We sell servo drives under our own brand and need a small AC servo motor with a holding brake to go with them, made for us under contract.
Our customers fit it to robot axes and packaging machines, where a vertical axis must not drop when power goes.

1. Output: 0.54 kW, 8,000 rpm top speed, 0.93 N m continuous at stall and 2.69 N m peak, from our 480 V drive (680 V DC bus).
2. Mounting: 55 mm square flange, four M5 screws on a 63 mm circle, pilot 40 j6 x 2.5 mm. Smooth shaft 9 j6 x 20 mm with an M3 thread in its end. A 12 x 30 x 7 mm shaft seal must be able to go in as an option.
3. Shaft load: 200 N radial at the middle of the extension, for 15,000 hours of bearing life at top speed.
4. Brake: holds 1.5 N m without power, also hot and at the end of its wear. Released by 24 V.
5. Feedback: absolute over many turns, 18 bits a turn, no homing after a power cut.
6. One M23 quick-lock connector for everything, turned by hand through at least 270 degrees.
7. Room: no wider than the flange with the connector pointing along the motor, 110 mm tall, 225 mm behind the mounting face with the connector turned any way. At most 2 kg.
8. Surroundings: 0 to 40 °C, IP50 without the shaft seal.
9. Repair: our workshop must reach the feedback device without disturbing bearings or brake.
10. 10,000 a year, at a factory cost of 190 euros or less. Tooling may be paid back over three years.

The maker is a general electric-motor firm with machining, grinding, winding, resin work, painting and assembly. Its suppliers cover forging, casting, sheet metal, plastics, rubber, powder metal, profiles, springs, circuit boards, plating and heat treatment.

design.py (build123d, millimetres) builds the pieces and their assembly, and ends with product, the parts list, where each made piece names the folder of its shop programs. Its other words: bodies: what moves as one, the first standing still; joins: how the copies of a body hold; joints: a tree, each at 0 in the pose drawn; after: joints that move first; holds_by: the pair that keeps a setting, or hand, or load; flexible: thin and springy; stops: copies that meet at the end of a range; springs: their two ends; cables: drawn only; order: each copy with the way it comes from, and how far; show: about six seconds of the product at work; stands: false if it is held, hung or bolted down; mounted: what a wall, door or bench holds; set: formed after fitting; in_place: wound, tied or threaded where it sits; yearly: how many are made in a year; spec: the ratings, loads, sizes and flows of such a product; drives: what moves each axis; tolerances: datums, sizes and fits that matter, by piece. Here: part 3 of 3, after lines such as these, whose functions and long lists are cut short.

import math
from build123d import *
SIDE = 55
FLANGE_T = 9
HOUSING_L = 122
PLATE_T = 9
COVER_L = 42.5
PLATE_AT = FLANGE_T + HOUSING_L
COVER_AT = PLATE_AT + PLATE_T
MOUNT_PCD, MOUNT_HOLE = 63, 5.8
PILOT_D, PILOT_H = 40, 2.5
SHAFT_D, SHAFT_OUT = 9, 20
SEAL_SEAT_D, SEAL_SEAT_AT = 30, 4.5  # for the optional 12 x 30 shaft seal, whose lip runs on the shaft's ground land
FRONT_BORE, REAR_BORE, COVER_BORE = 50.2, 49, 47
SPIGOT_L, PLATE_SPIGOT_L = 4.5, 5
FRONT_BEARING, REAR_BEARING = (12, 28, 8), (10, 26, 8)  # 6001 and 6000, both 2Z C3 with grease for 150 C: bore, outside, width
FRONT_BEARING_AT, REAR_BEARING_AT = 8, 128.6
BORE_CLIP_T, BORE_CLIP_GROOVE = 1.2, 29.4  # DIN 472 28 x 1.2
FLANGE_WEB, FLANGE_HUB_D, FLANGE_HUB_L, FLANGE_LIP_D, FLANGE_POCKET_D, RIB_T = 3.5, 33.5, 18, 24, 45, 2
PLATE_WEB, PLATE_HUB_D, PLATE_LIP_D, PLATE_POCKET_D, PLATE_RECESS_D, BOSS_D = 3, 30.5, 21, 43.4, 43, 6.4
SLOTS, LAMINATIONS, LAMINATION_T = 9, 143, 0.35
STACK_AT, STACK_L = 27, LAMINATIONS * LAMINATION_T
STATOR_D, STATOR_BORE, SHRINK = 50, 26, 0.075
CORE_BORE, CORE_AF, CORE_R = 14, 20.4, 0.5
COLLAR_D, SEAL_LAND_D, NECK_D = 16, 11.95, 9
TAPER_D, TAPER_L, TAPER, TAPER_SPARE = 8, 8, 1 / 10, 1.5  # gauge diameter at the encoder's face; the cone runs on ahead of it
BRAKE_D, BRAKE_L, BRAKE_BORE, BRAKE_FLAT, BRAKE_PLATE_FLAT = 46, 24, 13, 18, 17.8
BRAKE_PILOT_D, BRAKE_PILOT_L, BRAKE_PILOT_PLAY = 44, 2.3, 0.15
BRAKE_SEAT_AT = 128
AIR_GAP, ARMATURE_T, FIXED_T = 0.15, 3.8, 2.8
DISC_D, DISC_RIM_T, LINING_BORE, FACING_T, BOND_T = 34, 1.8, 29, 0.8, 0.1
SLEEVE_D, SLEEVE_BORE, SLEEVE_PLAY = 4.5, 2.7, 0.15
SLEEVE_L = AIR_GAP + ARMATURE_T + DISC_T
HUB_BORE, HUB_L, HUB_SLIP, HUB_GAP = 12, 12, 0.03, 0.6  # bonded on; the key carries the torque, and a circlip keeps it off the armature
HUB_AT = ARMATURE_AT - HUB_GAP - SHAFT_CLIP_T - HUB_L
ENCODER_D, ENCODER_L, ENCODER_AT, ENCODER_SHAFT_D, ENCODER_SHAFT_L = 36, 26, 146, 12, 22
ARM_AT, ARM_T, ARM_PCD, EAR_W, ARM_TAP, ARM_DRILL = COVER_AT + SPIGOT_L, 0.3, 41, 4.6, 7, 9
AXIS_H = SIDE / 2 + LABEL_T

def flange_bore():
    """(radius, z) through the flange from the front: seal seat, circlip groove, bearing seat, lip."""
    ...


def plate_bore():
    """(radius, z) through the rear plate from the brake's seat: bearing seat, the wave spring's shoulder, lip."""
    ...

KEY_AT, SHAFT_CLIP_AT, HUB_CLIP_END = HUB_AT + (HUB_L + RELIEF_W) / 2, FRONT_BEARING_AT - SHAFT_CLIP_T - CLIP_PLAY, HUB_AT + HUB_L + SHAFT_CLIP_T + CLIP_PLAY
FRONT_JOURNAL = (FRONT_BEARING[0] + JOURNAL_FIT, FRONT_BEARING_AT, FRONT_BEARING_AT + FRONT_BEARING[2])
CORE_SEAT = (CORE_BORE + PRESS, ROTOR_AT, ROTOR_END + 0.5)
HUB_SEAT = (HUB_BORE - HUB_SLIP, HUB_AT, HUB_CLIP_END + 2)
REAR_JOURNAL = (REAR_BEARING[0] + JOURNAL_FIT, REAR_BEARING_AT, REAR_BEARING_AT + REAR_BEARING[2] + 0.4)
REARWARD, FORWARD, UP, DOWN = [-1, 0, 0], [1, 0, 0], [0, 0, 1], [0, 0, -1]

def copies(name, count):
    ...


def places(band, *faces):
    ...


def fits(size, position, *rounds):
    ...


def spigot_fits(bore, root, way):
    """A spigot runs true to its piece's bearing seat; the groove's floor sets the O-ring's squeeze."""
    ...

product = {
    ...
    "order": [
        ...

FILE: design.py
        {"put": ["Connector base-1", "Connector elbow-1", "Swivel O-ring-1"], "from": UP, "travel": 15},
        {"put": copies("Connector screw", 4), "from": UP, "travel": 50},
        {"put": ["@head"], "from": FORWARD, "travel": 35},
        {"put": ["Lid screw-1"], "from": UP, "travel": 15},
        {"put": ["Warning label-1"], "from": UP, "travel": 10},
        {"put": ["Rating label-1"], "from": DOWN, "travel": 10},
    ],
    "show": [
        {"move": {"connector swivel": 180}, "seconds": 1.2},
        {"move": {"connector swivel": 0}, "seconds": 1},
        {"move": {"brake release": AIR_GAP}, "seconds": 0.3},
        {"move": {"shaft": 1080}, "seconds": 2},
        {"move": {"shaft": 360}, "seconds": 1.4},
        {"move": {"brake release": 0}, "seconds": 0.3},
    ],
    # The lengths that set the bearings' end play, the wave spring's load, the brake's air gap and the encoder's place, and the fits
    "tolerances": {
        "Front flange": {"general": "ISO 2768-mK", "datums": [[0, -(PILOT_D + SIDE) / 4, 0], [0, 0, FRONT_BEARING_AT + 2]], "features": [
            {"at": [PILOT_D / 2, 0, -1], "size": [-0.005, 0.011], "position": 0.04, "ra": 1.6},  # j6
            {"at": [FRONT_BEARING[1] / 2, 0, FRONT_BEARING_AT + 2], "size": "H7", "ra": 0.8},
            *fits("H8", 0.05, (SEAL_SEAT_D, SEAL_SEAT_AT / 2)), *spigot_fits(FRONT_BORE, FLANGE_T, 1),
            *places(0.03, ((FRONT_BEARING[1] + BORE_CLIP_GROOVE) / 4, FRONT_BEARING_AT - BORE_CLIP_T), (FLANGE_LIP_D / 2 + 1, flange_bore()[-2][1]), (SIDE / 2 - 1, FLANGE_T))]},
        "Housing": {"general": "ISO 2768-mK", "datums": [[SIDE / 2 - 1, 0, 0], [0, 0, SPIGOT_L]], "features": [
            {"at": [STATOR_D / 2, 0, STACK_AT + STACK_L / 2 - FLANGE_T], "size": "H6", "position": 0.03, "ra": 1.6},
            *fits("H7", None, (FRONT_BORE, SPIGOT_L)), *fits("H7", 0.04, (REAR_BORE, HOUSING_L - PLATE_SPIGOT_L)), *places(0.05, (SIDE / 2 - 1, HOUSING_L))]},
        "Rear plate": {"general": "ISO 2768-mK", "datums": [[SIDE / 2 - 1, 0, 0], [0, 0, 2]], "features": [
            {"at": [plate_bore()[1][0], 0, 2], "size": "js6", "ra": 0.8},  # G6
            *spigot_fits(REAR_BORE, 0, -1), *spigot_fits(COVER_BORE, PLATE_T, 1), *fits("js8", 0.05, (BRAKE_PILOT_D + BRAKE_PILOT_PLAY, 1 - PLATE_SPIGOT_L)),
            *places(0.05, (REAR_BEARING[1] / 2 + 1, BRAKE_SEAT_AT - PLATE_AT), (PLATE_LIP_D / 2 + 1, plate_bore()[2][1]), (ARM_PCD / 2 + 2, ARM_AT - PLATE_AT))]},
        "Encoder cover": {"general": "ISO 2768-mK", "datums": [[SIDE / 2 - 1, 0, 0]], "features": fits("H7", None, (COVER_BORE, SPIGOT_L))},
        "Shaft": {"general": "ISO 2768-mK", "datums": [[COLLAR_D / 2 - 1, 0, FRONT_JOURNAL[2]], [FRONT_JOURNAL[0] / 2, 0, FRONT_BEARING_AT + 2]], "features": [
            {"at": [SHAFT_D / 2, 0, -SHAFT_OUT / 2], "size": [-0.002, 0.007], "position": 0.02, "ra": 0.8},  # j6
            *[{"at": [d / 2, 0, (start + end) / 2], "size": "js5", "ra": 0.4} for d, start, end in (FRONT_JOURNAL, CORE_SEAT, HUB_SEAT, REAR_JOURNAL)],
            {"at": [SEAL_LAND_D / 2, 0, SEAL_SEAT_AT], "size": "js8", "position": 0.02, "ra": 0.4},
            {"at": [TAPER_D / 2, 0, ENCODER_AT], "size": [-0.01, 0.01], "position": 0.01, "ra": 0.4},  # the taper's gauge diameter: the encoder sits within 0.1
            *places(0.05, (SEAL_LAND_D / 2 - 0.1, SHAFT_CLIP_AT), (HUB_BORE / 2 + 0.5, HUB_AT), (HUB_BORE / 2 - 0.1, HUB_CLIP_END), (REAR_BEARING[0] / 2 + 0.5, REAR_BEARING_AT))]},
        **{name: {"features": [{"at": [-bore / 2, 0, 2], "size": size}]} for name, bore, size in (("Rotor core", CORE_BORE, "H6"), ("Balance ring", CORE_BORE, "H6"), ("Brake hub", HUB_BORE, "H7"))},
        "Brake body": {"features": [{"at": [BRAKE_PILOT_D / 2, 0, BRAKE_L - 1], "size": "js9"}]},
        "Stator lamination": {"features": [{"at": [-(STATOR_D + SHRINK) / 2, 0, LAMINATION_T / 2], "size": [-0.01, 0.01]}]},
        **{name: {"datums": [[r, 0, 0]], "features": places(band, (r, thick))} for name, r, thick, band in (
            ("Friction disc", DISC_D / 2 - 1, DISC_RIM_T, 0.02), ("Brake armature", DISC_D / 2, ARMATURE_T, 0.01), ("Brake sleeve", SLEEVE_D / 2 - 0.5, SLEEVE_L, 0.01))},
    },
    "stands": False,
    "mounted": ["Front flange-1"],
    "spec": {
        "size": [SHAFT_OUT + COVER_AT + COVER_L, SIDE, 97],
        "grams": 1750,
        "volts": 480, "watts": 540, "ip": 50, "rpm": 8000, "ambient": 40, "celsius": [0, 40],
        "mates": [["Front flange-1", f"PCD {MOUNT_PCD}"], ["Shaft-1", "M3"]],
        "loads": [{"on": "Shaft-1", "newtons": 200, "way": DOWN, "at": [SHAFT_OUT / 2, 0, AXIS_H]}, {"joint": "shaft", "newton_metres": 2.69}],
    },
}
